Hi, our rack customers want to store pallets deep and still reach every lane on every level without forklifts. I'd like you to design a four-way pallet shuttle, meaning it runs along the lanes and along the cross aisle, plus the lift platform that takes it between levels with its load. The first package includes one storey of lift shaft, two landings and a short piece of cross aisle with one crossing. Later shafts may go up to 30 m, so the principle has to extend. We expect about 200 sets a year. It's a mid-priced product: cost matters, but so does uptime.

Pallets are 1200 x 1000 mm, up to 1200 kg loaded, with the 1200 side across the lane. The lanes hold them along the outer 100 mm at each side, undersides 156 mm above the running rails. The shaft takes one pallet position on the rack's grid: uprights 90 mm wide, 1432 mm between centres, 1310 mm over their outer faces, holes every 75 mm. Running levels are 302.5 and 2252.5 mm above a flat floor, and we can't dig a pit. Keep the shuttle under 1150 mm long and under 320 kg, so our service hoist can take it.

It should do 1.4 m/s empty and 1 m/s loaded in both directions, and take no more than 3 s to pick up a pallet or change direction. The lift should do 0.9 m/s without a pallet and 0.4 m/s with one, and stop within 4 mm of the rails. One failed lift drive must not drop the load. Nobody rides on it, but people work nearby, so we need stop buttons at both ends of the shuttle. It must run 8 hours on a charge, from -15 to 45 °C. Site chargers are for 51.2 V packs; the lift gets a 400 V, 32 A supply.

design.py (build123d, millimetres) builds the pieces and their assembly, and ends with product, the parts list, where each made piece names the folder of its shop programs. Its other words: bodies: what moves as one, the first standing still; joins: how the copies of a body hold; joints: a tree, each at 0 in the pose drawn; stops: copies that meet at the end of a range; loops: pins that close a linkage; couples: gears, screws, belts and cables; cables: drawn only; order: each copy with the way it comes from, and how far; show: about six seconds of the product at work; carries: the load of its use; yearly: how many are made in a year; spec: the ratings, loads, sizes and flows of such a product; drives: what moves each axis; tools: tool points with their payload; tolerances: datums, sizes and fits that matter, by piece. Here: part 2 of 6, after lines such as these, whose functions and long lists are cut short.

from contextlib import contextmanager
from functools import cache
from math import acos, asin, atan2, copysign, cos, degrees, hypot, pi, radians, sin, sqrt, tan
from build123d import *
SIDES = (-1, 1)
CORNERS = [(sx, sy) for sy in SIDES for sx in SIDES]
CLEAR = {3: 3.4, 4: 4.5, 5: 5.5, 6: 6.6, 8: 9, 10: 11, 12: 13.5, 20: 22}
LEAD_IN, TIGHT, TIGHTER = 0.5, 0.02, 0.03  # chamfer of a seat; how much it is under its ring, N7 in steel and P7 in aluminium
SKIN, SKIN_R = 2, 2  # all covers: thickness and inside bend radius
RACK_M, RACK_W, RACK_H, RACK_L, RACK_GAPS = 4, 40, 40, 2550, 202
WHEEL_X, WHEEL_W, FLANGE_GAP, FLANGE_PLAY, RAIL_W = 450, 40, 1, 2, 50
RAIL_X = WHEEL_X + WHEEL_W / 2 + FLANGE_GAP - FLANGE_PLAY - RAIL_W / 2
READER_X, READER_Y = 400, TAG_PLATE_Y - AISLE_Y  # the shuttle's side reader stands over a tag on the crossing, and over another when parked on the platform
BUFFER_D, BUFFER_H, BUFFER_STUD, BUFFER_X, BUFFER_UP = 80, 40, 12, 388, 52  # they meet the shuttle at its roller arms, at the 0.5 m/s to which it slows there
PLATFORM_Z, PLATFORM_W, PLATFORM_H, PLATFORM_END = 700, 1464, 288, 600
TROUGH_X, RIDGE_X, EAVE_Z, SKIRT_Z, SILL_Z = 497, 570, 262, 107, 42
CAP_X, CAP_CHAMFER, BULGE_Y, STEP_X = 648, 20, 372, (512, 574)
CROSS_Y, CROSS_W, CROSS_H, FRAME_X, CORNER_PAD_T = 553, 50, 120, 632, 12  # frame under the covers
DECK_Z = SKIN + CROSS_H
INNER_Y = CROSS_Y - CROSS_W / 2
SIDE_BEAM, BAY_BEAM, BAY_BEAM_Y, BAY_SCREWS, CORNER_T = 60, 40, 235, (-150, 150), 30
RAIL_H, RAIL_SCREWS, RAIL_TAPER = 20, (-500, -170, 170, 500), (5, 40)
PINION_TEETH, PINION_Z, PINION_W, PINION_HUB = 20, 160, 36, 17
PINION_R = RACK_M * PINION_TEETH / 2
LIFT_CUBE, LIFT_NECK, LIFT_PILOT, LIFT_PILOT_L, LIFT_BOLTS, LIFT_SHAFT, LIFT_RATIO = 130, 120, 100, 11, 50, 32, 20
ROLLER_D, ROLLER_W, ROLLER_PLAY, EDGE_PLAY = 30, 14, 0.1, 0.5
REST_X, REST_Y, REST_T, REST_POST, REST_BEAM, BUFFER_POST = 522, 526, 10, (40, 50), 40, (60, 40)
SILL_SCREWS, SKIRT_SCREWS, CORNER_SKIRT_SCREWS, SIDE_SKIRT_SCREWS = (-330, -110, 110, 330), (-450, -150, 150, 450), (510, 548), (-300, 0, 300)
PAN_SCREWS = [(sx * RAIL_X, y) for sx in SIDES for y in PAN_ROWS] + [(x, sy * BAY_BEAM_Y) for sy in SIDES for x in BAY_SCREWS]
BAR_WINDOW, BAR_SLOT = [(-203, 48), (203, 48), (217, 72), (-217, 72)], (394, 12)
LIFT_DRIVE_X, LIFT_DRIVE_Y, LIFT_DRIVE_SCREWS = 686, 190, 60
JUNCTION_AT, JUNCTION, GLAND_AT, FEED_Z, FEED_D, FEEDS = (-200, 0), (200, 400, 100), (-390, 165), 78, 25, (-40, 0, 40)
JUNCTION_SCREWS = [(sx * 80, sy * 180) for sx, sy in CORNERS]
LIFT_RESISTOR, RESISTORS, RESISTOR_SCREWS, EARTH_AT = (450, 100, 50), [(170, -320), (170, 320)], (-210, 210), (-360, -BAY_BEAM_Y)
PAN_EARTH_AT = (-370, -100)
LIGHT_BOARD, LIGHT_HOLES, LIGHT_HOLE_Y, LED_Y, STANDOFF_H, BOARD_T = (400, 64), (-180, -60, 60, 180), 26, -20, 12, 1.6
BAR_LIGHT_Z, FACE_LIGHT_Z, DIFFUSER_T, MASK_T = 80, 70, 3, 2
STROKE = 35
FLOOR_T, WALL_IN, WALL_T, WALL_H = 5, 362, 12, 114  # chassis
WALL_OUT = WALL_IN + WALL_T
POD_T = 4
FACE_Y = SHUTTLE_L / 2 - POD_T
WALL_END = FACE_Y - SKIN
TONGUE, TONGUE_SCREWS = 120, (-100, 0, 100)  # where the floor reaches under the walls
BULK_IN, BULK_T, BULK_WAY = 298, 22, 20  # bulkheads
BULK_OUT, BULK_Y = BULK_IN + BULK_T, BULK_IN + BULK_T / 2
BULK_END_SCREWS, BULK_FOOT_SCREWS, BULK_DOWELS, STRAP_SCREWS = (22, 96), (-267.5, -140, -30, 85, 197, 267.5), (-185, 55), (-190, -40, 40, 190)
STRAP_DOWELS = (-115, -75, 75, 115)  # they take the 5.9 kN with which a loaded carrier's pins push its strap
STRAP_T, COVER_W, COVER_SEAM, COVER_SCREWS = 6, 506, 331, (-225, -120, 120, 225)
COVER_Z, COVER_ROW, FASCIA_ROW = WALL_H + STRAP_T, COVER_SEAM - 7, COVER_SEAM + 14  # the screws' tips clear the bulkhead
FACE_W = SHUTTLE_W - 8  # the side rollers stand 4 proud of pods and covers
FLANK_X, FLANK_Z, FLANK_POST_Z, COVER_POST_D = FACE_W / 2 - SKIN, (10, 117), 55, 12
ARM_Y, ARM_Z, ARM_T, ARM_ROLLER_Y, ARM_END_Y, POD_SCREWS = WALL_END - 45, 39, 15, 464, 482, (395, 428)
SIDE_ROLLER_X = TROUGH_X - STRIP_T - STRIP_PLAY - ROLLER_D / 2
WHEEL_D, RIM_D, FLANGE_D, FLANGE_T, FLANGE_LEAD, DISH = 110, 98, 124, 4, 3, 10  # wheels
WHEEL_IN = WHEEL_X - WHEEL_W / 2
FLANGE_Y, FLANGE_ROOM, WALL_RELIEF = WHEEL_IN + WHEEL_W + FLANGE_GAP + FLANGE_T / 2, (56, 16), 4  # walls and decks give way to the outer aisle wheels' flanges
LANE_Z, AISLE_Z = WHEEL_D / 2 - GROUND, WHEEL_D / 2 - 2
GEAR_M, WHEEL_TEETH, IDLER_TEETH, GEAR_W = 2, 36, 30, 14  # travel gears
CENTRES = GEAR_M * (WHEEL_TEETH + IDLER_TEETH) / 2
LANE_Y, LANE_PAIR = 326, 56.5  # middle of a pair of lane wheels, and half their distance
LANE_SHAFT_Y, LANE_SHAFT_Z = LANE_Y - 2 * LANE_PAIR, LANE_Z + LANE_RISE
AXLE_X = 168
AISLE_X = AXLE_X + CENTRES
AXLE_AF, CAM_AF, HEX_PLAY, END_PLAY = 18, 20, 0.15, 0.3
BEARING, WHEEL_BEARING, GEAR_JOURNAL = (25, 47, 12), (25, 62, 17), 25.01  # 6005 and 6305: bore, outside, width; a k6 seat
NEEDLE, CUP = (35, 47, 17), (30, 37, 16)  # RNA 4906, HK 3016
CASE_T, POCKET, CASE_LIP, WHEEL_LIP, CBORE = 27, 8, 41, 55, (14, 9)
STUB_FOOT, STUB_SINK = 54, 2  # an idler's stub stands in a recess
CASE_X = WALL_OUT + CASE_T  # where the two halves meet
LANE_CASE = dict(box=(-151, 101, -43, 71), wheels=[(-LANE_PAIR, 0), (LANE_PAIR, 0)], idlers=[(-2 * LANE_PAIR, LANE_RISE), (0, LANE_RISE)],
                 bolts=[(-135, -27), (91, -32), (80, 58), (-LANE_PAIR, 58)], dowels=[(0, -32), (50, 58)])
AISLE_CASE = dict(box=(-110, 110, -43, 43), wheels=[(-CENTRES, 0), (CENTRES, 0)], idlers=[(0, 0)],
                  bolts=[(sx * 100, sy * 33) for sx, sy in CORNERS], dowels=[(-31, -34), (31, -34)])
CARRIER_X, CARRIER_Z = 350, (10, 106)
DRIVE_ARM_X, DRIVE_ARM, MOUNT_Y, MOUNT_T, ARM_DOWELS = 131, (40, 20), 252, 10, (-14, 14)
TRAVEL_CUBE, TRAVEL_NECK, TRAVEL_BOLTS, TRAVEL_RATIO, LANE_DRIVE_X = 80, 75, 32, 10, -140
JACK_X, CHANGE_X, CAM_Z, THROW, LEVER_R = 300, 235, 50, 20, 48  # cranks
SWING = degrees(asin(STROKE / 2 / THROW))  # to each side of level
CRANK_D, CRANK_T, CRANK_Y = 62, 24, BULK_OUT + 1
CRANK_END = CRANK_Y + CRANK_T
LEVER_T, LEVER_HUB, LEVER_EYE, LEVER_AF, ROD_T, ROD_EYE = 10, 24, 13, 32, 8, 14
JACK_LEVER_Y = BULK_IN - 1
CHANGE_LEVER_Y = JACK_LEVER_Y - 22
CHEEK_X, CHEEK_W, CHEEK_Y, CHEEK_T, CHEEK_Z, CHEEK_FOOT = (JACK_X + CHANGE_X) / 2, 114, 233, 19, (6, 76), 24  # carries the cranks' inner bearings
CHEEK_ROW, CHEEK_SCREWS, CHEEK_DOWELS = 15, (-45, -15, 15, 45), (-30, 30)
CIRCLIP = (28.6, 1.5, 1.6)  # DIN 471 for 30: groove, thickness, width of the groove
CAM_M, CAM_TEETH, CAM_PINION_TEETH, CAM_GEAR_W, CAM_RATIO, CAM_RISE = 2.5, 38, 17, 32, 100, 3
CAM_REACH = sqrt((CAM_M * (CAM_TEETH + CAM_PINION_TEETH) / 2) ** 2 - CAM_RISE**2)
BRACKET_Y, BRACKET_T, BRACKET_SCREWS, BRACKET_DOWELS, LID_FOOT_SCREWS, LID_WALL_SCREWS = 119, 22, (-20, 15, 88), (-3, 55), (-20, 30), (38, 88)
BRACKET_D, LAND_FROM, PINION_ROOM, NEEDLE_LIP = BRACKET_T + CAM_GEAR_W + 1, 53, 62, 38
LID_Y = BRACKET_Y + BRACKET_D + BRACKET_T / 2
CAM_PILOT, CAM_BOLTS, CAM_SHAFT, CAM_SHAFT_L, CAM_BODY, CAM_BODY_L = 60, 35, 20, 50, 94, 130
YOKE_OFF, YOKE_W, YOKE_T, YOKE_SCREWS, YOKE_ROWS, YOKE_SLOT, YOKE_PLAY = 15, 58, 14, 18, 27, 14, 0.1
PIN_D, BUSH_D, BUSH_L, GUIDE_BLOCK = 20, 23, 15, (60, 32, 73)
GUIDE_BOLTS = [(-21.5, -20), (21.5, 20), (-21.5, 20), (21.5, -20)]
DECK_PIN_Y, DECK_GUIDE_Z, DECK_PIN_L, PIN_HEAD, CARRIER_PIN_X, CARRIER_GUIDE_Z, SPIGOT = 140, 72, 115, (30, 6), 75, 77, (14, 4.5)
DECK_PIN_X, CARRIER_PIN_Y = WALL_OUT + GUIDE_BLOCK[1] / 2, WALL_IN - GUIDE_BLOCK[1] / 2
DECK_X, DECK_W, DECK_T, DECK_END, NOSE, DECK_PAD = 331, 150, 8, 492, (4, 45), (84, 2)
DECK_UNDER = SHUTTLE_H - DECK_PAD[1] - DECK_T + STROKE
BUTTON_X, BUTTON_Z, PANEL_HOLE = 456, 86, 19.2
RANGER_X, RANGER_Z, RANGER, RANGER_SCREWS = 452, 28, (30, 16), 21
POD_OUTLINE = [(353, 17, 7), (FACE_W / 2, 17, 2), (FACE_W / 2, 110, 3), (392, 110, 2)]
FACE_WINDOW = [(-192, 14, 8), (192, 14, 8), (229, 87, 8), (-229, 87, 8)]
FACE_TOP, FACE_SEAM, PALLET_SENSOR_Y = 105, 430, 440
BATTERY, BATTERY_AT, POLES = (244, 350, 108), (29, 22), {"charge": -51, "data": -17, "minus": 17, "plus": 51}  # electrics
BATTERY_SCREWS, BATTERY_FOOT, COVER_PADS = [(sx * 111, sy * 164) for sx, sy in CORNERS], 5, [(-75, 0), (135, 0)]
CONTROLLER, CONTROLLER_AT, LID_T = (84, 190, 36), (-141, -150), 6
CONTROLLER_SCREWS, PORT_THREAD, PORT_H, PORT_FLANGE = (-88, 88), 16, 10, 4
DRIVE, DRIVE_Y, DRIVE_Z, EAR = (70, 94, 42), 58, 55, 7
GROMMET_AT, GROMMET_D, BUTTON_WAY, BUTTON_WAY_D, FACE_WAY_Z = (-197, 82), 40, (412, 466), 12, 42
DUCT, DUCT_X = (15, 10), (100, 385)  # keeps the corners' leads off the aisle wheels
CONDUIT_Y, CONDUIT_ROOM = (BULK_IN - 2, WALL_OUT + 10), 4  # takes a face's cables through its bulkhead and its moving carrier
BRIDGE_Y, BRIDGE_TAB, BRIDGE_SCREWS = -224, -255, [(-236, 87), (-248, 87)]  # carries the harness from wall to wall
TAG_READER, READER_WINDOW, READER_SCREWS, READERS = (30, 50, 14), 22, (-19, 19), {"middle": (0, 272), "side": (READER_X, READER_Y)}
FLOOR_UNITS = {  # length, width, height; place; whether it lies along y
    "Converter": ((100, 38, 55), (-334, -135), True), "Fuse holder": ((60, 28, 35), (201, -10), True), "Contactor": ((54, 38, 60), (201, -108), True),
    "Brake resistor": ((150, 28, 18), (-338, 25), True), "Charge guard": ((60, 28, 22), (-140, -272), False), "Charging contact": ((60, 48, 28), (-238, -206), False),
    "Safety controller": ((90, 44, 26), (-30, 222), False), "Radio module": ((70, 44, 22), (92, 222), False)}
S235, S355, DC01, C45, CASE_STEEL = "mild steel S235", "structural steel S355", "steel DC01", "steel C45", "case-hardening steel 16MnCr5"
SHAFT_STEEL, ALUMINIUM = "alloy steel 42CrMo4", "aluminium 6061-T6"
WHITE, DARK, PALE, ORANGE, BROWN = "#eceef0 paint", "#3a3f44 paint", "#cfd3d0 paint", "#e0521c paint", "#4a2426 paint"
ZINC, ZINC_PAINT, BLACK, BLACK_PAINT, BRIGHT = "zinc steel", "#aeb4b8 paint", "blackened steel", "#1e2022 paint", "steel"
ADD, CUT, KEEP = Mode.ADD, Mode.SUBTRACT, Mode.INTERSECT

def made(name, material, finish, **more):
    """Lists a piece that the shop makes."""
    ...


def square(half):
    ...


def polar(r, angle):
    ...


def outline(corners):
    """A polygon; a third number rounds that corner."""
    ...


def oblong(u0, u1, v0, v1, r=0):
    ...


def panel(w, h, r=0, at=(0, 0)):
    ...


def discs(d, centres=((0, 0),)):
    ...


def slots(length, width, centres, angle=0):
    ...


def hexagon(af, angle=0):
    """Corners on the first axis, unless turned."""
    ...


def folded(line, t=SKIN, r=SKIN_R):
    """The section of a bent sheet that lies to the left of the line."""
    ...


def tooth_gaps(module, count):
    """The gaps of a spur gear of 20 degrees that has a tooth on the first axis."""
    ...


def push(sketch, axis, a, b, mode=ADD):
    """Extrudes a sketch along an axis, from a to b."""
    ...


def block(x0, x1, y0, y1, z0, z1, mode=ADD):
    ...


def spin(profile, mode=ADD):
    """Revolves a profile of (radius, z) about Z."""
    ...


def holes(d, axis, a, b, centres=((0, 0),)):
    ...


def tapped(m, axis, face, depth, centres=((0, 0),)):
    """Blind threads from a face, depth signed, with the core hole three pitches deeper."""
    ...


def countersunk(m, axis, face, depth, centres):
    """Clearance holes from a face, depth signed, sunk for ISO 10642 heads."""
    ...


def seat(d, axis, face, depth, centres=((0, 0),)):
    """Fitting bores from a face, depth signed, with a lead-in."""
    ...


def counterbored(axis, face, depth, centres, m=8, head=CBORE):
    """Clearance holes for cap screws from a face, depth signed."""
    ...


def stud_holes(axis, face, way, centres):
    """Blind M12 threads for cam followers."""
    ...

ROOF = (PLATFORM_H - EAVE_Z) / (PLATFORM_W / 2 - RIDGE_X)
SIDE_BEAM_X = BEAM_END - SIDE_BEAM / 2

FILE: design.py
@made("Housing cheek", DC01, WHITE)
def make_housing_cheek():
    """Closes the wide part of a housing toward the pinion."""
    outer, under = PLATFORM_W / 2 - SKIN, lambda x: PLATFORM_H - SKIN * hypot(1, ROOF) - ROOF * (x - RIDGE_X)
    inner = FRAME_X + CORNER_T + 2
    with BuildPart() as part:
        push(outline([(inner, 5), (outer, 5), (outer, under(outer), SKIN_R + 1), (inner, under(inner))]), "Y", -SKIN / 2, SKIN / 2)
    return part.part


@made("Side skirt", DC01, DARK)
def make_side_skirt():
    with BuildPart() as part:
        push(folded([(SIDE_BEAM_X - 20, 0), (PLATFORM_W / 2, 0), (PLATFORM_W / 2, SKIRT_Z - 0.5)]), "Y", -BULGE_Y, BULGE_Y)
        holes(CLEAR[4], "Z", 0, SKIN, [(SIDE_BEAM_X, y) for y in SIDE_SKIRT_SCREWS])
        holes(CLEAR[5], "Z", 0, SKIN, [(LIFT_DRIVE_X, sy * LIFT_DRIVE_Y + s * LIFT_DRIVE_SCREWS) for s, sy in CORNERS])
        push(slots(50, 6, [(LIFT_DRIVE_X, 14 * k) for k in range(-5, 6)]), "Z", 0, SKIN, CUT)  # cooling air
    return part.part


SEAM = 0.5


@made("End skirt", DC01, DARK)
def make_end_skirt():
    with BuildPart() as part:
        push(folded([(-PLATFORM_END, SILL_Z - SEAM), (-PLATFORM_END, 0), (15 - CROSS_Y, 0)]), "X", SEAM - TROUGH_X, TROUGH_X - SEAM)
        holes(CLEAR[4], "Z", 0, SKIN, [(x, -CROSS_Y) for x in SKIRT_SCREWS])
    return part.part


def corner_skirt(side):
    """Under the front cap on that side; the rear ones are the same two, turned round."""
    low = SKIN + SKIN_R + 2
    with BuildPart() as part:
        push(folded([(TROUGH_X, -PLATFORM_END), (CAP_X - CAP_CHAMFER, -PLATFORM_END), (CAP_X, CAP_CHAMFER - PLATFORM_END)]), "Z", 0, SKIRT_Z)
        push(outline([(TROUGH_X, low), (CAP_X + 1, low), (CAP_X + 1, SKIRT_Z - SEAM), (STEP_X[1] + SEAM, SKIRT_Z - SEAM), (STEP_X[0] + SEAM, SILL_Z - SEAM), (TROUGH_X, SILL_Z - SEAM)]),
             "Y", -PLATFORM_END, 0, KEEP)
        push(folded([(-PLATFORM_END, 20), (-PLATFORM_END, 0), (15 - CROSS_Y, 0)]), "X", TROUGH_X, CORNER_SKIRT_SCREWS[-1] + 12)
        holes(CLEAR[4], "Z", 0, SKIN, [(x, -CROSS_Y) for x in CORNER_SKIRT_SCREWS])
        if side < 0:
            mirror(about=Plane.YZ, mode=Mode.REPLACE)
    return part.part


@made("Right corner skirt", DC01, DARK)
def make_right_corner_skirt():
    return corner_skirt(1)


@made("Left corner skirt", DC01, DARK)
def make_left_corner_skirt():
    return corner_skirt(-1)


@made("Sill cover", DC01, WHITE)
def make_sill_cover():
    with BuildPart() as part:
        push(folded([(-INNER_Y, DECK_Z + SKIN), (-PLATFORM_END, DECK_Z + SKIN), (-PLATFORM_END, SILL_Z)]), "X", 0.5 - TROUGH_X, TROUGH_X - 0.5)
        for sx in SIDES:  # room for the rails and the buffer posts
            block(sx * (BUFFER_X - BUFFER_POST[0] / 2 - 4), sx * TROUGH_X, -INNER_Y - BUFFER_POST[1] - 4, 0, DECK_Z, DECK_Z + SKIN, CUT)
            block(sx * (RAIL_X - RAIL_W / 2 - 1), sx * TROUGH_X, -PLATFORM_END, 0, DECK_Z - 4, DECK_Z + SKIN, CUT)
        push(outline([(x, z, 1.5) for x, z in BAR_WINDOW]), "Y", -PLATFORM_END, SKIN - PLATFORM_END, CUT)
        holes(CLEAR[4], "Z", DECK_Z, DECK_Z + SKIN, [(x, -CROSS_Y) for x in SILL_SCREWS])
    return part.part


@made("Bar mask", "acrylic", "#14352a plastic")
def make_bar_mask():
    with BuildPart() as part:
        push(panel(450, 36, 3), "Z", -MASK_T, 0)
        push(slots(*BAR_SLOT, [(0, 0)]), "Z", -MASK_T, 0, CUT)
    return part.part


@made("Bar diffuser", "acrylic", "#5cf2a6 plastic")
def make_bar_diffuser():
    with BuildPart() as part:
        push(panel(BAR_SLOT[0] + 24, BAR_SLOT[1] + 20, 3), "Z", -DIFFUSER_T, 0)
    return part.part


def light_board():
    with BuildPart() as part:
        push(panel(*LIGHT_BOARD, 2), "Z", 0, BOARD_T)
        holes(3.2, "Z", 0, BOARD_T, [(x, LIGHT_HOLE_Y) for x in LIGHT_HOLES])
    return part.part


@made("Bar light board", "FR4", "white plastic")
def make_bar_light_board():
    return light_board()


PAN_UNIT_SCREWS = [(JUNCTION_AT[0] + x, JUNCTION_AT[1] + y) for x, y in JUNCTION_SCREWS] + [(x + d, y) for x, y in RESISTORS for d in RESISTOR_SCREWS]


@made("Floor pan", DC01, DARK)
def make_floor_pan():
    with BuildPart() as part:
        push(panel(2 * RAIL_X + 40, 2 * INNER_Y - 10, 8), "Z", 0, SKIN)
        holes(CLEAR[4], "Z", 0, SKIN, PAN_SCREWS)
        holes(CLEAR[5], "Z", 0, SKIN, PAN_UNIT_SCREWS)
        push(slots(50, 6, [(x + 30 * k, y + copysign(85, y)) for x, y in RESISTORS for k in range(-7, 8)], 90), "Z", 0, SKIN, CUT)  # air for the braking resistors
        holes(32.5, "Z", 0, SKIN, [GLAND_AT])
        holes(CLEAR[8], "Z", 0, SKIN, [PAN_EARTH_AT])
    return part.part


@made("Buffer post", S355, DARK)
def make_buffer_post():
    """Stops the shuttle at the back of the platform."""
    up = RAIL_H + BUFFER_UP
    with BuildPart() as part:
        block(-BUFFER_POST[0] / 2, BUFFER_POST[0] / 2, 0, BUFFER_POST[1], 0, up + BUFFER_D / 2)
        tapped(BUFFER_STUD, "Y", 0, 14, [(0, up)])
    return part.part


def keyway(shaft, width, depth):
    """DIN 6885: the room for a key that stands so far out of its shaft."""
    return oblong(0, shaft / 2 + depth, -width / 2, width / 2)


def chamfered(r0, r1, z0, z1, c=0.5):
    """A ring's profile with its four edges broken."""
    return [(r0, z0 + c), (r0 + c, z0), (r1 - c, z0), (r1, z0 + c), (r1, z1 - c), (r1 - c, z1), (r0 + c, z1), (r0, z1 - c)]


PINION_TIP = PINION_R + RACK_M
LIFT_PINION = [(LIFT_SHAFT / 2, 0.5 - PINION_HUB), (LIFT_SHAFT / 2 + 0.5, -PINION_HUB), (29.5, -PINION_HUB), (30, 0.5 - PINION_HUB), (30, 0), (PINION_TIP, 0), (PINION_TIP, PINION_W),
               (LIFT_SHAFT / 2 + 0.5, PINION_W), (LIFT_SHAFT / 2, PINION_W - 0.5)]
LIFT_KEY, CAM_KEY = (10, 3.3), (6, 2.8)


@made("Lift pinion", CASE_STEEL, BLACK)
def make_lift_pinion():
    with BuildPart() as part:
        spin(LIFT_PINION)
        push(tooth_gaps(RACK_M, PINION_TEETH), "Z", 0, PINION_W, CUT)
        push(keyway(LIFT_SHAFT, *LIFT_KEY), "Z", -PINION_HUB, PINION_W, CUT)
        holes(6, "X", LIFT_SHAFT / 2, 31, [(0, -PINION_HUB / 2)])
    return part.part


# ================================================================ Shuttle: chassis

CAM_AXES = [(sx * x, CAM_Z) for x in (JACK_X, CHANGE_X) for sx in SIDES]
CAM_DRIVES = (-JACK_X, CHANGE_X)  # the two shafts that run the whole length
AISLE_DRIVE_Y = MOUNT_T + TRAVEL_CUBE / 2 - MOUNT_Y


def ears(size, at, along_y):
    reach = size[0] / 2 + EAR
    return [(at[0], at[1] + s * reach) if along_y else (at[0] + s * reach, at[1]) for s in SIDES]


FLOOR_SUNK = ([(x, sy * BULK_Y) for x in BULK_FOOT_SCREWS for sy in SIDES] + [(sx * (WALL_IN + WALL_T / 2), y) for sx in SIDES for y in TONGUE_SCREWS]
              + [(x + d, BRACKET_Y + BRACKET_T / 2) for x in CAM_DRIVES for d in BRACKET_SCREWS] + [(x + d, LID_Y) for x in CAM_DRIVES for d in LID_FOOT_SCREWS]
              + [(CONTROLLER_AT[0], CONTROLLER_AT[1] + y) for y in CONTROLLER_SCREWS])
FLOOR_DOWELS = [(x, sy * BULK_Y) for x in BULK_DOWELS for sy in SIDES] + [(x + d, BRACKET_Y + BRACKET_T / 2) for x in CAM_DRIVES for d in BRACKET_DOWELS]
DOWEL_D, DOWEL_L, DOWEL_DEPTH, DOWEL_GRIP = 6, 20, 17, 12
CARRIER_PINS = [(sx * CARRIER_PIN_X, sy * CARRIER_PIN_Y) for sx, sy in CORNERS]


@made("Floor plate", S355, DARK)
def make_floor_plate():
    ear, edge, tip = CARRIER_PIN_X + 22, WALL_IN - 1, WALL_OUT + 6
    half = [(edge, -BULK_OUT), (edge, -TONGUE), (tip, -TONGUE, 4), (tip, TONGUE, 4), (edge, TONGUE), (edge, BULK_OUT), (ear, BULK_OUT, 3), (ear, WALL_IN - 2, 6), (-ear, WALL_IN - 2, 6), (-ear, BULK_OUT, 3)]
    with BuildPart() as part:
        push(outline(half + [(-c[0], -c[1], *c[2:]) for c in half]), "Z", 0, FLOOR_T)
        push(oblong(edge - 10, READER_X + TAG_READER[0] / 2 + 3, READER_Y - 30, READER_Y + 30, 4), "Z", 0, FLOOR_T)  # under the side reader
        push(oblong(AXLE_X - 260, AXLE_X + 45, -MOUNT_Y - 4, AISLE_DRIVE_Y + 50, 6), "Z", 0, FLOOR_T, CUT)  # the aisle drive sinks through here
        for x in CAM_DRIVES:
            push(panel(52, CAM_GEAR_W + 3, 2, (x, BRACKET_Y + (BRACKET_T + BRACKET_D) / 2)), "Z", 0, FLOOR_T, CUT)
        push(panel(46, 38, 4, FLOOR_UNITS["Charging contact"][1]), "Z", 0, FLOOR_T, CUT)
        for x, y in READERS.values():
            push(panel(READER_WINDOW, READER_WINDOW, 4, (x, y)), "Z", 0, FLOOR_T, CUT)
            countersunk(4, "Z", 0, FLOOR_T, [(x, y + d) for d in READER_SCREWS])
        countersunk(6, "Z", 0, FLOOR_T, FLOOR_SUNK)
        holes(SPIGOT[0], "Z", 0, FLOOR_T, CARRIER_PINS)
        holes(DOWEL_D, "Z", 0, FLOOR_T, FLOOR_DOWELS)
        holes(5, "Z", 0, FLOOR_T, [(BATTERY_AT[0] + x, BATTERY_AT[1] + y) for x, y in BATTERY_SCREWS])
        holes(4, "Z", 0, FLOOR_T, [p for entry in FLOOR_UNITS.values() for p in ears(*entry)])
    return part.part


LANE_IDLERS = [(-LANE_Y + s * LANE_PAIR, LANE_Z) for s in SIDES]
DRIVE_SCREWS = [(sy * DRIVE_Y, DRIVE_Z + s * (DRIVE[0] / 2 + EAR)) for s, sy in CORNERS]
WASHER_ROOM, RELIEF_Y = 32, FLANGE_Y - FLANGE_ROOM[1] / 2


def side_wall(side):
    duct, way = WALL_END - DUCT[0] - 1, DUCT[1] + 1
    half = [(TONGUE + 1, FLOOR_T), (TONGUE + 1, 0), (duct, 0), (duct, way), (WALL_END, way), (WALL_END, 56), (DECK_END - 9, 56, 2), (DECK_END - 9, WALL_H, 3)]
    a, b = side * WALL_IN, side * WALL_OUT
    on_case = lambda points: [(LANE_Y + u, LANE_Z + v) for u, v in points]
    with BuildPart() as part:
        push(outline(half + [(-c[0], *c[1:]) for c in half[::-1]]), "X", a, b)
        for sy in SIDES:
            block(a, a + side * WALL_RELIEF, sy * RELIEF_Y, sy * WALL_END, 0, WALL_H, CUT)
        holes(WASHER_ROOM, "X", a, b, on_case(LANE_CASE["wheels"]) + [(LANE_SHAFT_Y, LANE_SHAFT_Z)])
        holes(GROMMET_D, "X", a, b, [GROMMET_AT])
        holes(5, "X", a, b, BRIDGE_SCREWS)
        holes(8, "X", a, b, on_case(LANE_CASE["bolts"]))
        holes(DOWEL_D, "X", a, b, on_case(LANE_CASE["dowels"]))
        holes(12, "X", a, b, LANE_IDLERS)
        holes(STUB_FOOT, "X", b - side * STUB_SINK, b, LANE_IDLERS)
        holes(CLEAR[8], "X", a, b, [(sy * DECK_PIN_Y + u, DECK_GUIDE_Z + v) for sy in SIDES for u, v in GUIDE_BOLTS])
        holes(4, "X", a, b, DRIVE_SCREWS)
        holes(CLEAR[5], "X", a, b, [(0, FLANK_POST_Z)])
        countersunk(10, "X", b, a - b, [(sy * BULK_Y, z) for sy in SIDES for z in BULK_END_SCREWS] + [(LID_Y, z) for z in LID_WALL_SCREWS])
        tapped(6, "Z", FLOOR_T, 13, [((a + b) / 2, y) for y in TONGUE_SCREWS])
    return part.part


@made("Left wall", S355, DARK)
def make_left_wall():
    return side_wall(-1)


@made("Right wall", S355, DARK)
def make_right_wall():
    return side_wall(1)


@made("Roller arm", S355, DARK)
def make_roller_arm():
    """Carries a side roller and the corner of the covers; turned over, it serves the other hand."""
    with BuildPart() as part:
        block(WALL_OUT, FLANK_X, ARM_Y, WALL_END, ARM_Z, ARM_Z + ARM_T)
        holes(12, "Z", ARM_Z, ARM_Z + ARM_T, [(SIDE_ROLLER_X, ARM_ROLLER_Y)])
        holes(BUTTON_WAY_D + 0.5, "Z", ARM_Z, ARM_Z + ARM_T, [BUTTON_WAY])
        tapped(5, "Y", WALL_END, -12, [(x, ARM_Z + ARM_T / 2) for x in POD_SCREWS])
        tapped(5, "X", FLANK_X, -12, [(ARM_END_Y, ARM_Z + ARM_T / 2)])
    return part.part


BULK_NOTCH = (DRIVE_ARM_X - DRIVE_ARM[0] / 2 - 3, AXLE_X + 15, AISLE_Z + 14)


def needle_seat(face, depth, centres):
    """A needle bearing's seat from a face in y, with a shoulder behind it; depth is that of the wall, signed."""
    seat(NEEDLE[1] - TIGHTER, "Y", face, copysign(NEEDLE[2], depth), centres)
    holes(NEEDLE_LIP, "Y", face, face + depth, centres)


def bulkhead(end):
    a, b, (x0, x1, top) = -BULK_T / 2, BULK_T / 2, BULK_NOTCH
    with BuildPart() as part:
        push(outline([(-WALL_IN, FLOOR_T), (x0, FLOOR_T), (x0, top, 8), (x1, top, 8), (x1, FLOOR_T), (WALL_IN, FLOOR_T), (WALL_IN, WALL_H), (-WALL_IN, WALL_H)]), "Y", a, b)
        needle_seat(b, -BULK_T, CAM_AXES)
        holes(BULK_WAY, "Y", a, b, [(0, FACE_WAY_Z)])  # cables to the fascia
        for sx in SIDES:
            tapped(10, "X", sx * WALL_IN, -sx * 21, [(0, z) for z in BULK_END_SCREWS])
            counterbored("Y", b, -BULK_T, [(sx * CHEEK_X + x, CHEEK_ROW) for x in CHEEK_SCREWS])
            holes(DOWEL_D, "Y", a, b, [(sx * CHEEK_X + x, CHEEK_ROW) for x in CHEEK_DOWELS])
        tapped(6, "Z", FLOOR_T, 14, [(x, 0) for x in BULK_FOOT_SCREWS])
        holes(DOWEL_D, "Z", FLOOR_T, FLOOR_T + DOWEL_DEPTH, [(x, 0) for x in BULK_DOWELS])
        tapped(6, "Z", WALL_H, -14, [(x, 0) for x in STRAP_SCREWS])
        holes(DOWEL_D, "Z", WALL_H - DOWEL_DEPTH, WALL_H, [(x, 0) for x in STRAP_DOWELS])
        if end < 0:
            mirror(about=Plane.XZ, mode=Mode.REPLACE)
    return part.part


@made("Front bulkhead", ALUMINIUM, "aluminium")
def make_front_bulkhead():
    return bulkhead(-1)


@made("Rear bulkhead", ALUMINIUM, "aluminium")
def make_rear_bulkhead():
    return bulkhead(1)


CHEEK_SEATS = [(s * (JACK_X - CHEEK_X), CAM_Z) for s in SIDES]


@made("Crank cheek", ALUMINIUM, "aluminium")
def make_crank_cheek():
    """Its foot reaches under the levers to the bulkhead."""
    face = CHEEK_Y + CHEEK_T
    with BuildPart() as part:
        push(outline([(CHEEK_Y, CHEEK_Z[0]), (BULK_IN, CHEEK_Z[0]), (BULK_IN, CHEEK_FOOT), (face, CHEEK_FOOT), (face, CHEEK_Z[1]), (CHEEK_Y, CHEEK_Z[1])]), "X", -CHEEK_W / 2, CHEEK_W / 2)
        seat(CUP[1] - TIGHTER, "Y", face, -CUP[2], CHEEK_SEATS)
        holes(CUP[0] + 1, "Y", CHEEK_Y, face, CHEEK_SEATS)
        tapped(8, "Y", BULK_IN, -20, [(x, CHEEK_ROW) for x in CHEEK_SCREWS])
        holes(DOWEL_D, "Y", BULK_IN - DOWEL_GRIP, BULK_IN, [(x, CHEEK_ROW) for x in CHEEK_DOWELS])
    return part.part


@made("Top strap", S355, ZINC)
def make_top_strap():
    """Holds the tops of a carrier's guide pins, and takes the covers' screws; plated, so that no coat settles under its screws."""
    with BuildPart() as part:
        push(oblong(-245, 245, BULK_IN, WALL_IN - 2, 4), "Z", 0, STRAP_T)
        holes(SPIGOT[0], "Z", 0, STRAP_T, [p for p in CARRIER_PINS if p[1] > 0])
        countersunk(6, "Z", STRAP_T, -STRAP_T, [(x, BULK_Y) for x in STRAP_SCREWS])
        holes(DOWEL_D, "Z", 0, STRAP_T, [(x, BULK_Y) for x in STRAP_DOWELS])
        holes(4, "Z", 0, STRAP_T, [(x, y) for x in COVER_SCREWS for y in (COVER_ROW, FASCIA_ROW)])
    return part.part


@made("Lane drive stand", S355, DARK)
def make_lane_drive_stand():
    half = TRAVEL_CUBE / 2 - 2
    with BuildPart() as part:
        push(outline([(-half, FLOOR_T - LANE_SHAFT_Z), (half, FLOOR_T - LANE_SHAFT_Z), (half, half, 4), (-half, half, 4)]), "Z", 0, MOUNT_T)
        holes(26, "Z", 0, MOUNT_T)
        holes(6, "Z", 0, MOUNT_T, square(TRAVEL_BOLTS))
    return part.part


# ================================================================ Shuttle: travel gear

WHEEL_ROOM, IDLER_ROOM = (GEAR_M * (count + 2) + 3 for count in (WHEEL_TEETH, IDLER_TEETH))
GEAR_SEATS, SEAT_PLAY = {"wheels": (WHEEL_ROOM, WHEEL_BEARING, WHEEL_LIP), "idlers": (IDLER_ROOM, BEARING, CASE_LIP)}, 0.15


def case_half(case, hand=1):
    """Half a gearbox: the parting face is z = 0. Both halves are bored right through."""
    flip = lambda points: [(hand * u, v) for u, v in points]
    u0, u1, v0, v1 = case["box"]
    with BuildPart() as part:
        push(oblong(*sorted((hand * u0, hand * u1)), v0, v1, 6), "Z", -CASE_T, 0)
        for kind, (room, size, lip) in GEAR_SEATS.items():
            holes(room, "Z", -POCKET, 0, flip(case[kind]))
            seat(size[1], "Z", -POCKET, -size[2] - SEAT_PLAY, flip(case[kind]))
            holes(lip, "Z", -CASE_T, 0, flip(case[kind]))
        counterbored("Z", -CASE_T, CASE_T, flip(case["bolts"]))
        seat(DOWEL_D, "Z", 0, -CASE_T, flip(case["dowels"]))
    return part.part


@made("Lane gearbox half A", S355, BLACK)
def make_lane_gearbox_half_a():
    return case_half(LANE_CASE)


@made("Lane gearbox half B", S355, BLACK)
def make_lane_gearbox_half_b():
    return case_half(LANE_CASE, -1)


@made("Aisle gearbox half", S355, BLACK)
def make_aisle_gearbox_half():
    return case_half(AISLE_CASE)


def hex_pilot(af):
    """Radius of the bore from which a hexagon is broached."""
    return af / 2 - 0.25


def hex_mouth(af, z, inward):
    """That bore's lead-in, from inside to the face at z."""
    return [(hex_pilot(af), z + 2.2 * inward), (hex_pilot(af) + 2.2, z)]

def gear_blank(count, reach, shoulder):
    r, tip = GEAR_JOURNAL / 2, GEAR_M * (count / 2 + 1)
    half = [*hex_mouth(AXLE_AF, reach, -1), (r - 0.5, reach), (r, reach - 0.5), (r, POCKET), (shoulder, POCKET), (shoulder, GEAR_W / 2), (tip, GEAR_W / 2)]
    return half + [(x, -z) for x, z in half[::-1]]


GEAR_REACH, IDLER_REACH = WHEEL_IN - CASE_X, POCKET + BEARING[2]
WHEEL_GEAR, TRAVEL_PINION = gear_blank(WHEEL_TEETH, GEAR_REACH, 17), gear_blank(IDLER_TEETH, IDLER_REACH, 15.5)


def travel_gear(blank, count):
    with BuildPart() as part:
        spin(blank)
        push(tooth_gaps(GEAR_M, count), "Z", -GEAR_W / 2, GEAR_W / 2, CUT)
        push(hexagon(AXLE_AF + HEX_PLAY), "Z", -GEAR_REACH, GEAR_REACH, CUT)
    return part.part


@made("Wheel gear", CASE_STEEL, BRIGHT)
def make_wheel_gear():
    return travel_gear(WHEEL_GEAR, WHEEL_TEETH)


@made("Travel pinion", CASE_STEEL, BRIGHT)
def make_travel_pinion():
    return travel_gear(TRAVEL_PINION, IDLER_TEETH)


def shaft_nose(af):
    """The lead-in that is turned on a hexagon's corners: radius and depth, from the face inward."""
    return [(af / 2 - 1, 0), (af / 2 + 2, 3)]


def hex_shaft(af, length, end_threads=True, noses=True):
    nose = [(r, length / 2 - z) for r, z in shaft_nose(af)]
    with BuildPart() as part:
        push(hexagon(af), "Z", -length / 2, length / 2)
        if noses:
            spin([(0, length / 2), *nose, *[(r, -z) for r, z in nose[::-1]], (0, -length / 2)], KEEP)
        for s in SIDES if end_threads else ():
            tapped(8, "Z", s * length / 2, -s * 16)
    return part.part


HUB_FACE = WHEEL_IN + WHEEL_W - DISH  # where the axle washer bears
AXLE_IN = CASE_X - GEAR_REACH
LANE_SHAFT_END = CASE_X + IDLER_REACH + END_PLAY


@made("Wheel axle", SHAFT_STEEL, BLACK)
def make_wheel_axle():
    return hex_shaft(AXLE_AF, HUB_FACE - AXLE_IN - 1, noses=False)


@made("Lane cross shaft", SHAFT_STEEL, BLACK)
def make_lane_cross_shaft():
    return hex_shaft(AXLE_AF, 2 * LANE_SHAFT_END)


@made("Aisle axle", SHAFT_STEEL, BLACK)
def make_aisle_axle():
    return hex_shaft(AXLE_AF, 2 * (HUB_FACE + END_PLAY))


IDLER_SPAN = WHEEL_W - DISH - 1 - END_PLAY  # over both bearings of an idling wheel


def hub_profile(flanged, idle):
    rim, dish, top = RIM_D / 2, WHEEL_W - DISH, WHEEL_W + (FLANGE_GAP + FLANGE_T) * flanged
    inner, tip = top - FLANGE_T, FLANGE_D / 2
    edge = [(rim, inner), (tip - FLANGE_LEAD, inner), (tip, inner + FLANGE_LEAD), (tip, top - 0.3), (tip - 0.3, top)] if flanged else [(rim, top)]
    r, w = (BEARING[1] - TIGHT) / 2, BEARING[2]
    bore = ([(r + 0.5, dish), (r, dish - 0.5), (r, IDLER_SPAN - w), (CASE_LIP / 2, IDLER_SPAN - w), (CASE_LIP / 2, w), (r, w), (r, 0.5), (r + 0.5, 0)] if idle
            else [(hex_pilot(AXLE_AF), dish), *hex_mouth(AXLE_AF, 0, 1)])
    return [(rim, 0), *edge, (rim - 7, top), (rim - 11, dish), *bore]


def wheel_hub(flanged, idle):
    with BuildPart() as part:
        spin(hub_profile(flanged, idle))
        if not idle:
            push(hexagon(AXLE_AF + HEX_PLAY), "Z", 0, WHEEL_W, CUT)
    return part.part


@made("Plain drive hub", C45, BRIGHT)
def make_plain_drive_hub():
    return wheel_hub(False, False)


@made("Plain idler hub", C45, BRIGHT)
def make_plain_idler_hub():
    return wheel_hub(False, True)


@made("Flanged drive hub", C45, BRIGHT)
def make_flanged_drive_hub():
    return wheel_hub(True, False)


@made("Flanged idler hub", C45, BRIGHT)
def make_flanged_idler_hub():
    return wheel_hub(True, True)


SHOULDER = WHEEL_D / 2 - 0.2  # the tread is crowned
TREAD = [(RIM_D / 2, 0), (SHOULDER - 1.5, 0), (SHOULDER, 1.5), (WHEEL_D / 2, WHEEL_W / 2)]


def tyre(far_side):
    """Bonded to its hub as it is moulded, on a blasted and primed rim."""
    with BuildPart() as part:
        spin(TREAD + far_side)
    return part.part


@made("Tyre", "TPU", "#e0801c plastic")
def make_tyre():
    return tyre([(r, WHEEL_W - z) for r, z in TREAD[2::-1]])


@made("Flanged tyre", "TPU", "#e0801c plastic")
def make_flanged_tyre():
    return tyre([(r, WHEEL_W + FLANGE_GAP) for r in (SHOULDER, RIM_D / 2)])


STUB_L0 = WHEEL_IN - WALL_OUT
STUB_L1 = STUB_L0 + IDLER_SPAN + END_PLAY
STUB_R = STUB_FOOT / 2 - 0.025
IDLER_STUB = [(6.5, -STUB_SINK), (STUB_R - 0.5, -STUB_SINK), (STUB_R, 0.5 - STUB_SINK), (STUB_R, 20), (15.5, STUB_L0 - 4), (15.5, STUB_L0), (BEARING[0] / 2, STUB_L0), (BEARING[0] / 2, STUB_L1 - 0.5),
              (BEARING[0] / 2 - 0.5, STUB_L1), (6.5, STUB_L1)]


@made("Idler stub", C45, BLACK)
def make_idler_stub():
    with BuildPart() as part:
        spin(IDLER_STUB)
    return part.part


ROLLER_OFF, ROLLER_UP = polar(THROW, SWING)
YOKE_BOLTS = [(sx * YOKE_SCREWS, sy * YOKE_ROWS) for sx, sy in CORNERS]


def carrier_plate(end):
    a, b, idlers = -WALL_T / 2, WALL_T / 2, [(-AISLE_X + s * CENTRES, AISLE_Z) for s in SIDES]
    on_case, way = lambda points: [(AISLE_X + u, AISLE_Z + v) for u, v in points], BULK_WAY + 2 * CONDUIT_ROOM
    with BuildPart() as part:
        push(oblong(-CARRIER_X, CARRIER_X, *CARRIER_Z, 6), "Y", a, b)
        holes(WASHER_ROOM, "Y", a, b, on_case(AISLE_CASE["wheels"]))
        push(slots(way + STROKE, way, [(0, FACE_WAY_Z + STROKE / 2)], 90), "Y", a, b, CUT)  # round the conduit
        holes(8, "Y", a, b, on_case(AISLE_CASE["bolts"]) + [(sx * CHANGE_X + YOKE_OFF + u, CAM_Z + ROLLER_UP + v) for sx in SIDES for u, v in YOKE_BOLTS])
        holes(DOWEL_D, "Y", a, b, on_case(AISLE_CASE["dowels"]))
        holes(12, "Y", a, b, idlers)
        holes(STUB_FOOT, "Y", end * (b - STUB_SINK), end * b, idlers)
        holes(CLEAR[8], "Y", a, b, [(sx * CARRIER_PIN_X + u, CARRIER_GUIDE_Z + v) for sx in SIDES for u, v in GUIDE_BOLTS])
    return part.part


@made("Front carrier plate", S355, DARK)
def make_front_carrier_plate():
    return carrier_plate(-1)


@made("Rear carrier plate", S355, DARK)
def make_rear_carrier_plate():
    return carrier_plate(1)


@made("Drive arm", S355, DARK)
def make_drive_arm():
    """Carries the aisle drive on the front carrier."""
    with BuildPart() as part:
        push(panel(*DRIVE_ARM), "Y", MOUNT_Y - WALL_IN, 0)
        tapped(8, "Y", 0, -18)
        holes(DOWEL_D, "Y", -DOWEL_GRIP, 0, [(x, 0) for x in ARM_DOWELS])  # the dowels take the drive's torque
    return part.part


@made("Aisle drive mount", S355, DARK)
def make_aisle_drive_mount():
    half = TRAVEL_CUBE / 2
    with BuildPart() as part:
        push(oblong(DRIVE_ARM_X - AXLE_X - 24, half, -half, half, 4), "Y", 0, MOUNT_T)
        holes(24, "Y", 0, MOUNT_T)
        holes(6, "Y", 0, MOUNT_T, square(TRAVEL_BOLTS))
        countersunk(8, "Y", MOUNT_T, -MOUNT_T, [(DRIVE_ARM_X - AXLE_X, 0)])
        seat(DOWEL_D, "Y", 0, MOUNT_T, [(DRIVE_ARM_X - AXLE_X + x, 0) for x in ARM_DOWELS])
    return part.part


# ================================================================ Shuttle: jack and wheel change

JOURNAL_R, TAIL_R, TAIL_BORE = NEEDLE[0] / 2 - 0.015, CUP[0] / 2 - 0.015, 12
CRANK_L, CRANK_HEX_L = CRANK_Y - CHEEK_Y + 4, 40  # behind the disc; the shaft is gripped at the disc's end only
CRANK_GROOVE = CHEEK_Y - CRANK_Y - 0.2  # the side toward the cheek
CRANK_PIN_AT = -30  # over a flat of both hexagons


def lever_seat(lever_y):
    """From where to where a crank has its outer hexagon."""
    return lever_y - CRANK_Y - LEVER_T - 1, lever_y - CRANK_Y


def crank_profile(lever_y):
    step, grip = lever_seat(lever_y)[0], CRANK_T - CRANK_HEX_L
    return [(hex_pilot(CAM_AF), grip), (TAIL_BORE, grip - 2), (TAIL_BORE, 0.5 - CRANK_L), (TAIL_BORE + 0.5, -CRANK_L), (TAIL_R - 1, -CRANK_L), (TAIL_R, 1 - CRANK_L), (TAIL_R, step),
            (JOURNAL_R, step + 2), (JOURNAL_R, 0), (CRANK_D / 2 - 0.5, 0), (CRANK_D / 2, 0.5), (CRANK_D / 2, CRANK_T - 0.5), (CRANK_D / 2 - 0.5, CRANK_T),
            *hex_mouth(CAM_AF, CRANK_T, -1)[::-1]]


def crank(lever_y):
    """Runs in the bulkhead and in a cheek, with its lever between the two."""
    with BuildPart() as part:
        spin(crank_profile(lever_y))
        push(discs(CRANK_D) - hexagon(LEVER_AF), "Z", *lever_seat(lever_y), CUT)
        push(discs(CRANK_D) - discs(CIRCLIP[0]), "Z", CRANK_GROOVE - CIRCLIP[2], CRANK_GROOVE, CUT)
        push(hexagon(CAM_AF + HEX_PLAY), "Z", -CRANK_L, CRANK_T, CUT)
        stud_holes("Z", CRANK_T, -1, [polar(THROW, CRANK_PIN_AT)])
        holes(6, "Y", -CRANK_D / 2, 0, [(0, CRANK_T / 2)])
    return part.part


@made("Jack crank", CASE_STEEL, BRIGHT)
def make_jack_crank():
    return crank(JACK_LEVER_Y)


@made("Change crank", CASE_STEEL, BRIGHT)
def make_change_crank():
    return crank(CHANGE_LEVER_Y)


@made("Cam shaft", SHAFT_STEEL, BLACK)
def make_cam_shaft():
    return hex_shaft(CAM_AF, 2 * CRANK_END - 1, False)


@made("Lever", S355, BLACK)
def make_lever():
    lean = degrees(acos((LEVER_HUB - LEVER_EYE) / LEVER_R))
    hub, eye = polar(LEVER_HUB, lean), polar(LEVER_EYE, lean)
    with BuildPart() as part:
        with BuildSketch(Plane.XY.offset(-LEVER_T / 2)):
            with BuildLine():
                ThreePointArc(hub, (-LEVER_HUB, 0), (hub[0], -hub[1]))
                ThreePointArc((LEVER_R + eye[0], eye[1]), (LEVER_R + LEVER_EYE, 0), (LEVER_R + eye[0], -eye[1]))
                for s in SIDES:
                    Line((hub[0], s * hub[1]), (LEVER_R + eye[0], s * eye[1]))
            make_face()
        extrude(amount=LEVER_T)
        push(hexagon(LEVER_AF + HEX_PLAY), "Z", -LEVER_T / 2, LEVER_T / 2, CUT)
        holes(10, "Z", -LEVER_T / 2, LEVER_T / 2, [(LEVER_R, 0)])
        holes(6, "Y", -LEVER_HUB - 1, 0)
    return part.part


def coupling_rod(half):
    """Its shank lies high, to pass over the aisle axle and the other cranks."""
    side = [(half - LEVER_EYE, -4, 3), (half - LEVER_EYE + 3, -LEVER_EYE, 8), (half + LEVER_EYE, -LEVER_EYE, 12), (half + LEVER_EYE, 14, 12)]
    with BuildPart() as part:
        push(outline(side + [(-x, z, r) for x, z, r in side[::-1]]), "Z", -ROD_T / 2, ROD_T / 2)
        holes(ROD_EYE, "Z", -ROD_T / 2, ROD_T / 2, [(s * half, 0) for s in SIDES])
    return part.part


@made("Jack rod", S355, BLACK)
def make_jack_rod():
    return coupling_rod(JACK_X)


@made("Change rod", S355, BLACK)
def make_change_rod():
    return coupling_rod(CHANGE_X)


ROD_PIN = [(0, 0.5 - LEVER_T), (4.5, 0.5 - LEVER_T), (5.02, 1.5 - LEVER_T), (5.02, 0), (5.6, 0), (5.97, 0.4), (5.97, ROD_T + 1), (9, ROD_T + 1), (9, ROD_T + 2.5), (8.5, ROD_T + 3), (0, ROD_T + 3)]


@made("Rod pin", SHAFT_STEEL, BRIGHT)
def make_rod_pin():
    with BuildPart() as part:
        spin(ROD_PIN)
    return part.part


CAM_TIP, CAM_PINION_TIP = CAM_M * (CAM_TEETH / 2 + 1), CAM_M * (CAM_PINION_TEETH / 2 + 1)
CAM_HUB = BRACKET_T - 2
GEAR_END = [*hex_mouth(CAM_AF, -CAM_HUB, 1), (JOURNAL_R - 1, -CAM_HUB), (JOURNAL_R, 1 - CAM_HUB), (JOURNAL_R, 0), (CAM_TIP, 0)]
CAM_GEAR = GEAR_END + [(r, CAM_GEAR_W - z) for r, z in GEAR_END[::-1]]
CAM_PINION = [(CAM_SHAFT / 2, 0.5), (CAM_SHAFT / 2 + 0.5, 0), (CAM_PINION_TIP, 0), (CAM_PINION_TIP, CAM_GEAR_W), (JOURNAL_R, CAM_GEAR_W), (JOURNAL_R, CAM_SHAFT_L - 1),
              (JOURNAL_R - 1, CAM_SHAFT_L), (CAM_SHAFT / 2 + 0.5, CAM_SHAFT_L), (CAM_SHAFT / 2, CAM_SHAFT_L - 0.5)]


@made("Cam gear", CASE_STEEL, BRIGHT)
def make_cam_gear():
    with BuildPart() as part:
        spin(CAM_GEAR)
        push(tooth_gaps(CAM_M, CAM_TEETH), "Z", 0, CAM_GEAR_W, CUT)
        push(hexagon(CAM_AF + HEX_PLAY), "Z", -CAM_HUB, CAM_GEAR_W + CAM_HUB, CUT)
    return part.part


@made("Cam pinion", CASE_STEEL, BRIGHT)
def make_cam_pinion():
    """Its hub runs in the drive's lid, so that it does not overhang the reducer."""
    with BuildPart() as part:
        spin(CAM_PINION)
        push(tooth_gaps(CAM_M, CAM_PINION_TEETH), "Z", 0, CAM_GEAR_W, CUT)
        push(keyway(CAM_SHAFT, *CAM_KEY), "Z", 0, CAM_SHAFT_L, CUT)
    return part.part


BRACKET_BOX, PINION_AT = (-32, CAM_REACH + 48, FLOOR_T - CAM_Z, CAM_RISE + 48), (CAM_REACH, CAM_RISE)
NEAR_BOLTS, FAR_BOLTS = ([(CAM_REACH + su * CAM_BOLTS, CAM_RISE + sv * CAM_BOLTS) for sv in SIDES] for su in SIDES)
LAND_SCREWS, LAND_DOWELS = [(85, CAM_RISE + s * 38) for s in SIDES], [(62, CAM_RISE + s * 40) for s in SIDES]


@made("Drive bracket", ALUMINIUM, "aluminium")
def make_drive_bracket():
    """Holds a reducer and the cam gear at their centre distance; a land round the pinion carries the lid."""
    with BuildPart() as part:
        push(oblong(*BRACKET_BOX, 4), "Y", 0, BRACKET_D)
        block(BRACKET_BOX[0], LAND_FROM, BRACKET_T, BRACKET_D, *BRACKET_BOX[2:], CUT)
        holes(PINION_ROOM, "Y", BRACKET_T, BRACKET_D, [PINION_AT])
        needle_seat(BRACKET_T, -BRACKET_T, [(0, 0)])
        seat(CAM_PILOT, "Y", 0, BRACKET_T, [PINION_AT])
        counterbored("Y", BRACKET_T, -BRACKET_T, NEAR_BOLTS)
        counterbored("Y", BRACKET_D, -BRACKET_D, FAR_BOLTS)
        tapped(8, "Y", BRACKET_D, -20, LAND_SCREWS)
        holes(DOWEL_D, "Y", BRACKET_D - DOWEL_GRIP, BRACKET_D, LAND_DOWELS)
        tapped(6, "Z", FLOOR_T - CAM_Z, 14, [(x, BRACKET_T / 2) for x in BRACKET_SCREWS])
        holes(DOWEL_D, "Z", FLOOR_T - CAM_Z, FLOOR_T - CAM_Z + DOWEL_DEPTH, [(x, BRACKET_T / 2) for x in BRACKET_DOWELS])
    return part.part


def drive_lid(axis_x):
    """The second bearing of gear and pinion; it reaches to the wall, which takes the drive's torque."""
    side = copysign(1, axis_x)
    wall = side * WALL_IN - axis_x
    with BuildPart() as part:
        push(oblong(*sorted((wall, BRACKET_BOX[0] if side > 0 else CAM_REACH + 38)), *BRACKET_BOX[2:], 4), "Y", 0, BRACKET_T)
        needle_seat(0, BRACKET_T, [(0, 0), PINION_AT])
        counterbored("Y", BRACKET_T, -BRACKET_T, LAND_SCREWS)
        holes(DOWEL_D, "Y", 0, BRACKET_T, LAND_DOWELS)
        tapped(6, "Z", FLOOR_T - CAM_Z, 14, [(x, BRACKET_T / 2) for x in LID_FOOT_SCREWS])
        tapped(10, "X", wall, -side * 21, [(BRACKET_T / 2, z - CAM_Z) for z in LID_WALL_SCREWS])
    return part.part


@made("Left drive lid", ALUMINIUM, "aluminium")
def make_left_drive_lid():
    return drive_lid(CAM_DRIVES[0])


@made("Right drive lid", ALUMINIUM, "aluminium")
def make_right_drive_lid():
    return drive_lid(CAM_DRIVES[1])


YOKE_TOP = DECK_UNDER - CAM_Z - ROLLER_UP


def yoke_slot():
    return slots(YOKE_SLOT + ROLLER_D + YOKE_PLAY, ROLLER_D + YOKE_PLAY, [(0, 0)])


@made("Deck yoke", SHAFT_STEEL, BLACK)
def make_deck_yoke():
    with BuildPart() as part:
        push(outline([(-YOKE_W / 2, -22, 10), (YOKE_W / 2, -22, 10), (YOKE_W / 2, YOKE_TOP), (-YOKE_W / 2, YOKE_TOP)]), "Z", -YOKE_T / 2, YOKE_T / 2)
        push(yoke_slot(), "Z", -YOKE_T / 2, YOKE_T / 2, CUT)
        tapped(8, "Y", YOKE_TOP, -18, [(s * YOKE_SCREWS, 0) for s in SIDES])
    return part.part


@made("Carrier yoke", SHAFT_STEEL, BLACK)
def make_carrier_yoke():
    with BuildPart() as part:
        push(panel(YOKE_W, 2 * YOKE_ROWS + 22, 5), "Z", 0, YOKE_T + 1)
        push(yoke_slot(), "Z", 0, YOKE_T + 1, CUT)
        counterbored("Z", YOKE_T + 1, -YOKE_T - 1, YOKE_BOLTS)
    return part.part


@made("Guide block", ALUMINIUM, "aluminium")
def make_guide_block():
    w, d, h = GUIDE_BLOCK
    with BuildPart() as part:
        push(panel(w, d, 2), "Z", -h / 2, h / 2)
        seat(BUSH_D, "Z", h / 2, -h)
        holes(8, "Y", -d / 2, d / 2, GUIDE_BOLTS)
    return part.part


PIN_R, CARRIER_PIN_L = PIN_D / 2 - 0.03, WALL_H - FLOOR_T
DECK_PIN = [(0, -DECK_PIN_L), (PIN_R - 1, -DECK_PIN_L), (PIN_R, 1 - DECK_PIN_L), (PIN_R, -PIN_HEAD[1]), (PIN_HEAD[0] / 2, -PIN_HEAD[1]), (PIN_HEAD[0] / 2, -0.3), (PIN_HEAD[0] / 2 - 0.3, 0), (0, 0)]
PIN_END = [(0, SPIGOT[1]), (SPIGOT[0] / 2 - 0.6, SPIGOT[1]), (SPIGOT[0] / 2 - 0.1, SPIGOT[1] - 0.5), (SPIGOT[0] / 2 - 0.1, 0), (PIN_R - 0.5, 0), (PIN_R, -0.5)]
CARRIER_PIN = [(r, CARRIER_PIN_L + z) for r, z in PIN_END] + [(r, -z) for r, z in PIN_END[::-1]]


@made("Deck pin", SHAFT_STEEL, BRIGHT)
def make_deck_pin():
    with BuildPart() as part:
        spin(DECK_PIN)
        tapped(10, "Z", 0, -20)
    return part.part


@made("Carrier pin", SHAFT_STEEL, BRIGHT)
def make_carrier_pin():
    with BuildPart() as part:
        spin(CARRIER_PIN)
    return part.part


# ================================================================ Shuttle: decks and covers

YOKE_Y = CRANK_END + 1 + ROLLER_W / 2


def deck_strip(side):
    with BuildPart() as part:
        push(panel(DECK_W, 2 * DECK_END, 3, (side * DECK_X, 0)), "Z", 0, DECK_T)
        push(slots(*FLANGE_ROOM, [(side * (AISLE_X + CENTRES), sy * FLANGE_Y) for sy in SIDES]), "Z", 0, DECK_T, CUT)  # under the pad
        countersunk(8, "Z", DECK_T, -DECK_T, [(side * JACK_X + YOKE_OFF + s * YOKE_SCREWS, sy * YOKE_Y) for s, sy in CORNERS])
        countersunk(10, "Z", DECK_T, -DECK_T, [(side * DECK_PIN_X, sy * DECK_PIN_Y) for sy in SIDES])
    return part.part


@made("Left deck", S355, BROWN)
def make_left_deck():
    return deck_strip(-1)


@made("Right deck", S355, BROWN)
def make_right_deck():
    return deck_strip(1)


@made("Deck pad", "rubber NBR", "black rubber")
def make_deck_pad():
    """Grips the pallet, and brings its weight over the cranks; notched at the yokes' screws."""
    width, t = DECK_PAD
    with BuildPart() as part:
        push(panel(width, 2 * DECK_END - 10, 5), "Z", 0, t)
        for sy in SIDES:
            push(oblong(YOKE_OFF - YOKE_SCREWS - 11, width, sy * YOKE_Y - 11, sy * YOKE_Y + 11, 10), "Z", 0, t, CUT)
    return part.part


@made("Deck nose", S355, BROWN)
def make_deck_nose():
    with BuildPart() as part:
        push(outline([(3 - DECK_W / 2, 0), (3 - DECK_W / 2, -NOSE[1], 4), (DECK_W / 2 - 3, -NOSE[1], 4), (DECK_W / 2 - 3, 0)]), "Y", -NOSE[0] / 2, NOSE[0] / 2)
    return part.part


@made("Deck doubler", S355, BROWN)
def make_deck_doubler():
    """Stiffens a deck between its yokes."""
    with BuildPart() as part:
        block(-30, 30, -250, 250, -12, 0)
    return part.part


@made("Fascia", DC01, WHITE)
def make_fascia():
    a, b, top = -FACE_Y, SKIN - FACE_Y, COVER_Z + SKIN
    both = lambda points: [(sx * x, z) for sx in SIDES for x, z in points]
    with BuildPart() as part:
        push(folded([(-COVER_SEAM - 0.5, top), (a, top), (a, 50)]), "X", -COVER_W / 2, COVER_W / 2)
        push(oblong(-FACE_W / 2, FACE_W / 2, 0, FACE_TOP, 3), "Y", a, b)
        push(outline(FACE_WINDOW), "Y", a, b, CUT)
        holes(PANEL_HOLE, "Y", a, b, both([(BUTTON_X, BUTTON_Z)]))
        holes(CLEAR[5], "Y", a, b, both([(x, ARM_Z + ARM_T / 2) for x in POD_SCREWS]))
        holes(CLEAR[3], "Y", a, b, both([(RANGER_X + s * RANGER_SCREWS, RANGER_Z) for s in SIDES]))
        for sx in SIDES:
            push(panel(RANGER[0] + 1, RANGER[1] + 1, 2, (sx * RANGER_X, RANGER_Z)), "Y", a, b, CUT)
            block(sx * FACE_SEAM - 0.75, sx * FACE_SEAM + 0.75, a, b, 0, POD_OUTLINE[0][1], CUT)
        holes(CLEAR[4], "Z", COVER_Z, top, [(x, -FASCIA_ROW) for x in COVER_SCREWS])
        holes(PANEL_HOLE, "Z", COVER_Z, top, [(0, -PALLET_SENSOR_Y)])
    return part.part


def pod(side):
    """The dark corner of a face, with its button and its ranging sensor."""
    hand = lambda points: [(side * p[0], *p[1:]) for p in points]
    with BuildPart() as part:
        push(outline(hand(POD_OUTLINE)), "Z", 0, POD_T)
        chamfer(part.faces().sort_by(Axis.Z)[-1].edges(), 1.2)
        holes(PANEL_HOLE + 0.3, "Z", 0, POD_T, hand([(BUTTON_X, BUTTON_Z)]))
        push(panel(RANGER[0] + 1, RANGER[1] + 1, 2, (side * RANGER_X, RANGER_Z)), "Z", 0, POD_T, CUT)
        countersunk(5, "Z", POD_T, -POD_T, hand([(x, ARM_Z + ARM_T / 2) for x in POD_SCREWS]))
        countersunk(3, "Z", POD_T, -POD_T, hand([(RANGER_X + s * RANGER_SCREWS, RANGER_Z) for s in SIDES]))
    return part.part


@made("Left pod", "PA12", "#2f343b plastic")
def make_left_pod():
    return pod(-1)


@made("Right pod", "PA12", "#2f343b plastic")
def make_right_pod():
    return pod(1)


MASK, MASK_Z = (470, 80), 50.5
MASK_SLANT, MASK_LEAN = 18, 25
MASK_BARS = [(69 + 23 * k, 15 - 1.7 * k) for k in range(6)]  # foot and width of each slanted bar


@made("Light mask", "acrylic", "#1a2cb8 plastic")
def make_light_mask():
    with BuildPart() as part:
        push(panel(*MASK, 3), "Z", -MASK_T, 0)
        for sx in SIDES:
            for x, w in MASK_BARS:
                push(slots(43, 0.9 * w, [(sx * (x + w / 2 + MASK_SLANT / 2), -1.5)], 90 - sx * MASK_LEAN), "Z", -MASK_T, 0, CUT)
    return part.part


@made("Face diffuser", "acrylic", "#f4f8ff plastic")
def make_face_diffuser():
    with BuildPart() as part:
        push(panel(MASK[0] - 20, MASK[1] - 20, 3), "Z", -DIFFUSER_T, 0)
    return part.part


@made("Face light board", "FR4", "white plastic")
def make_face_light_board():
    return light_board()


@made("Top cover", S355, WHITE)
def make_top_cover():
    with BuildPart() as part:
        push(panel(COVER_W, 2 * COVER_SEAM - 1, 2), "Z", 0, SKIN)
        holes(CLEAR[4], "Z", 0, SKIN, [(x, sy * COVER_ROW) for x in COVER_SCREWS for sy in SIDES])
    return part.part


FLANK_SCREWS = [(sy * ARM_END_Y, ARM_Z + ARM_T / 2) for sy in SIDES] + [(0, FLANK_POST_Z)]
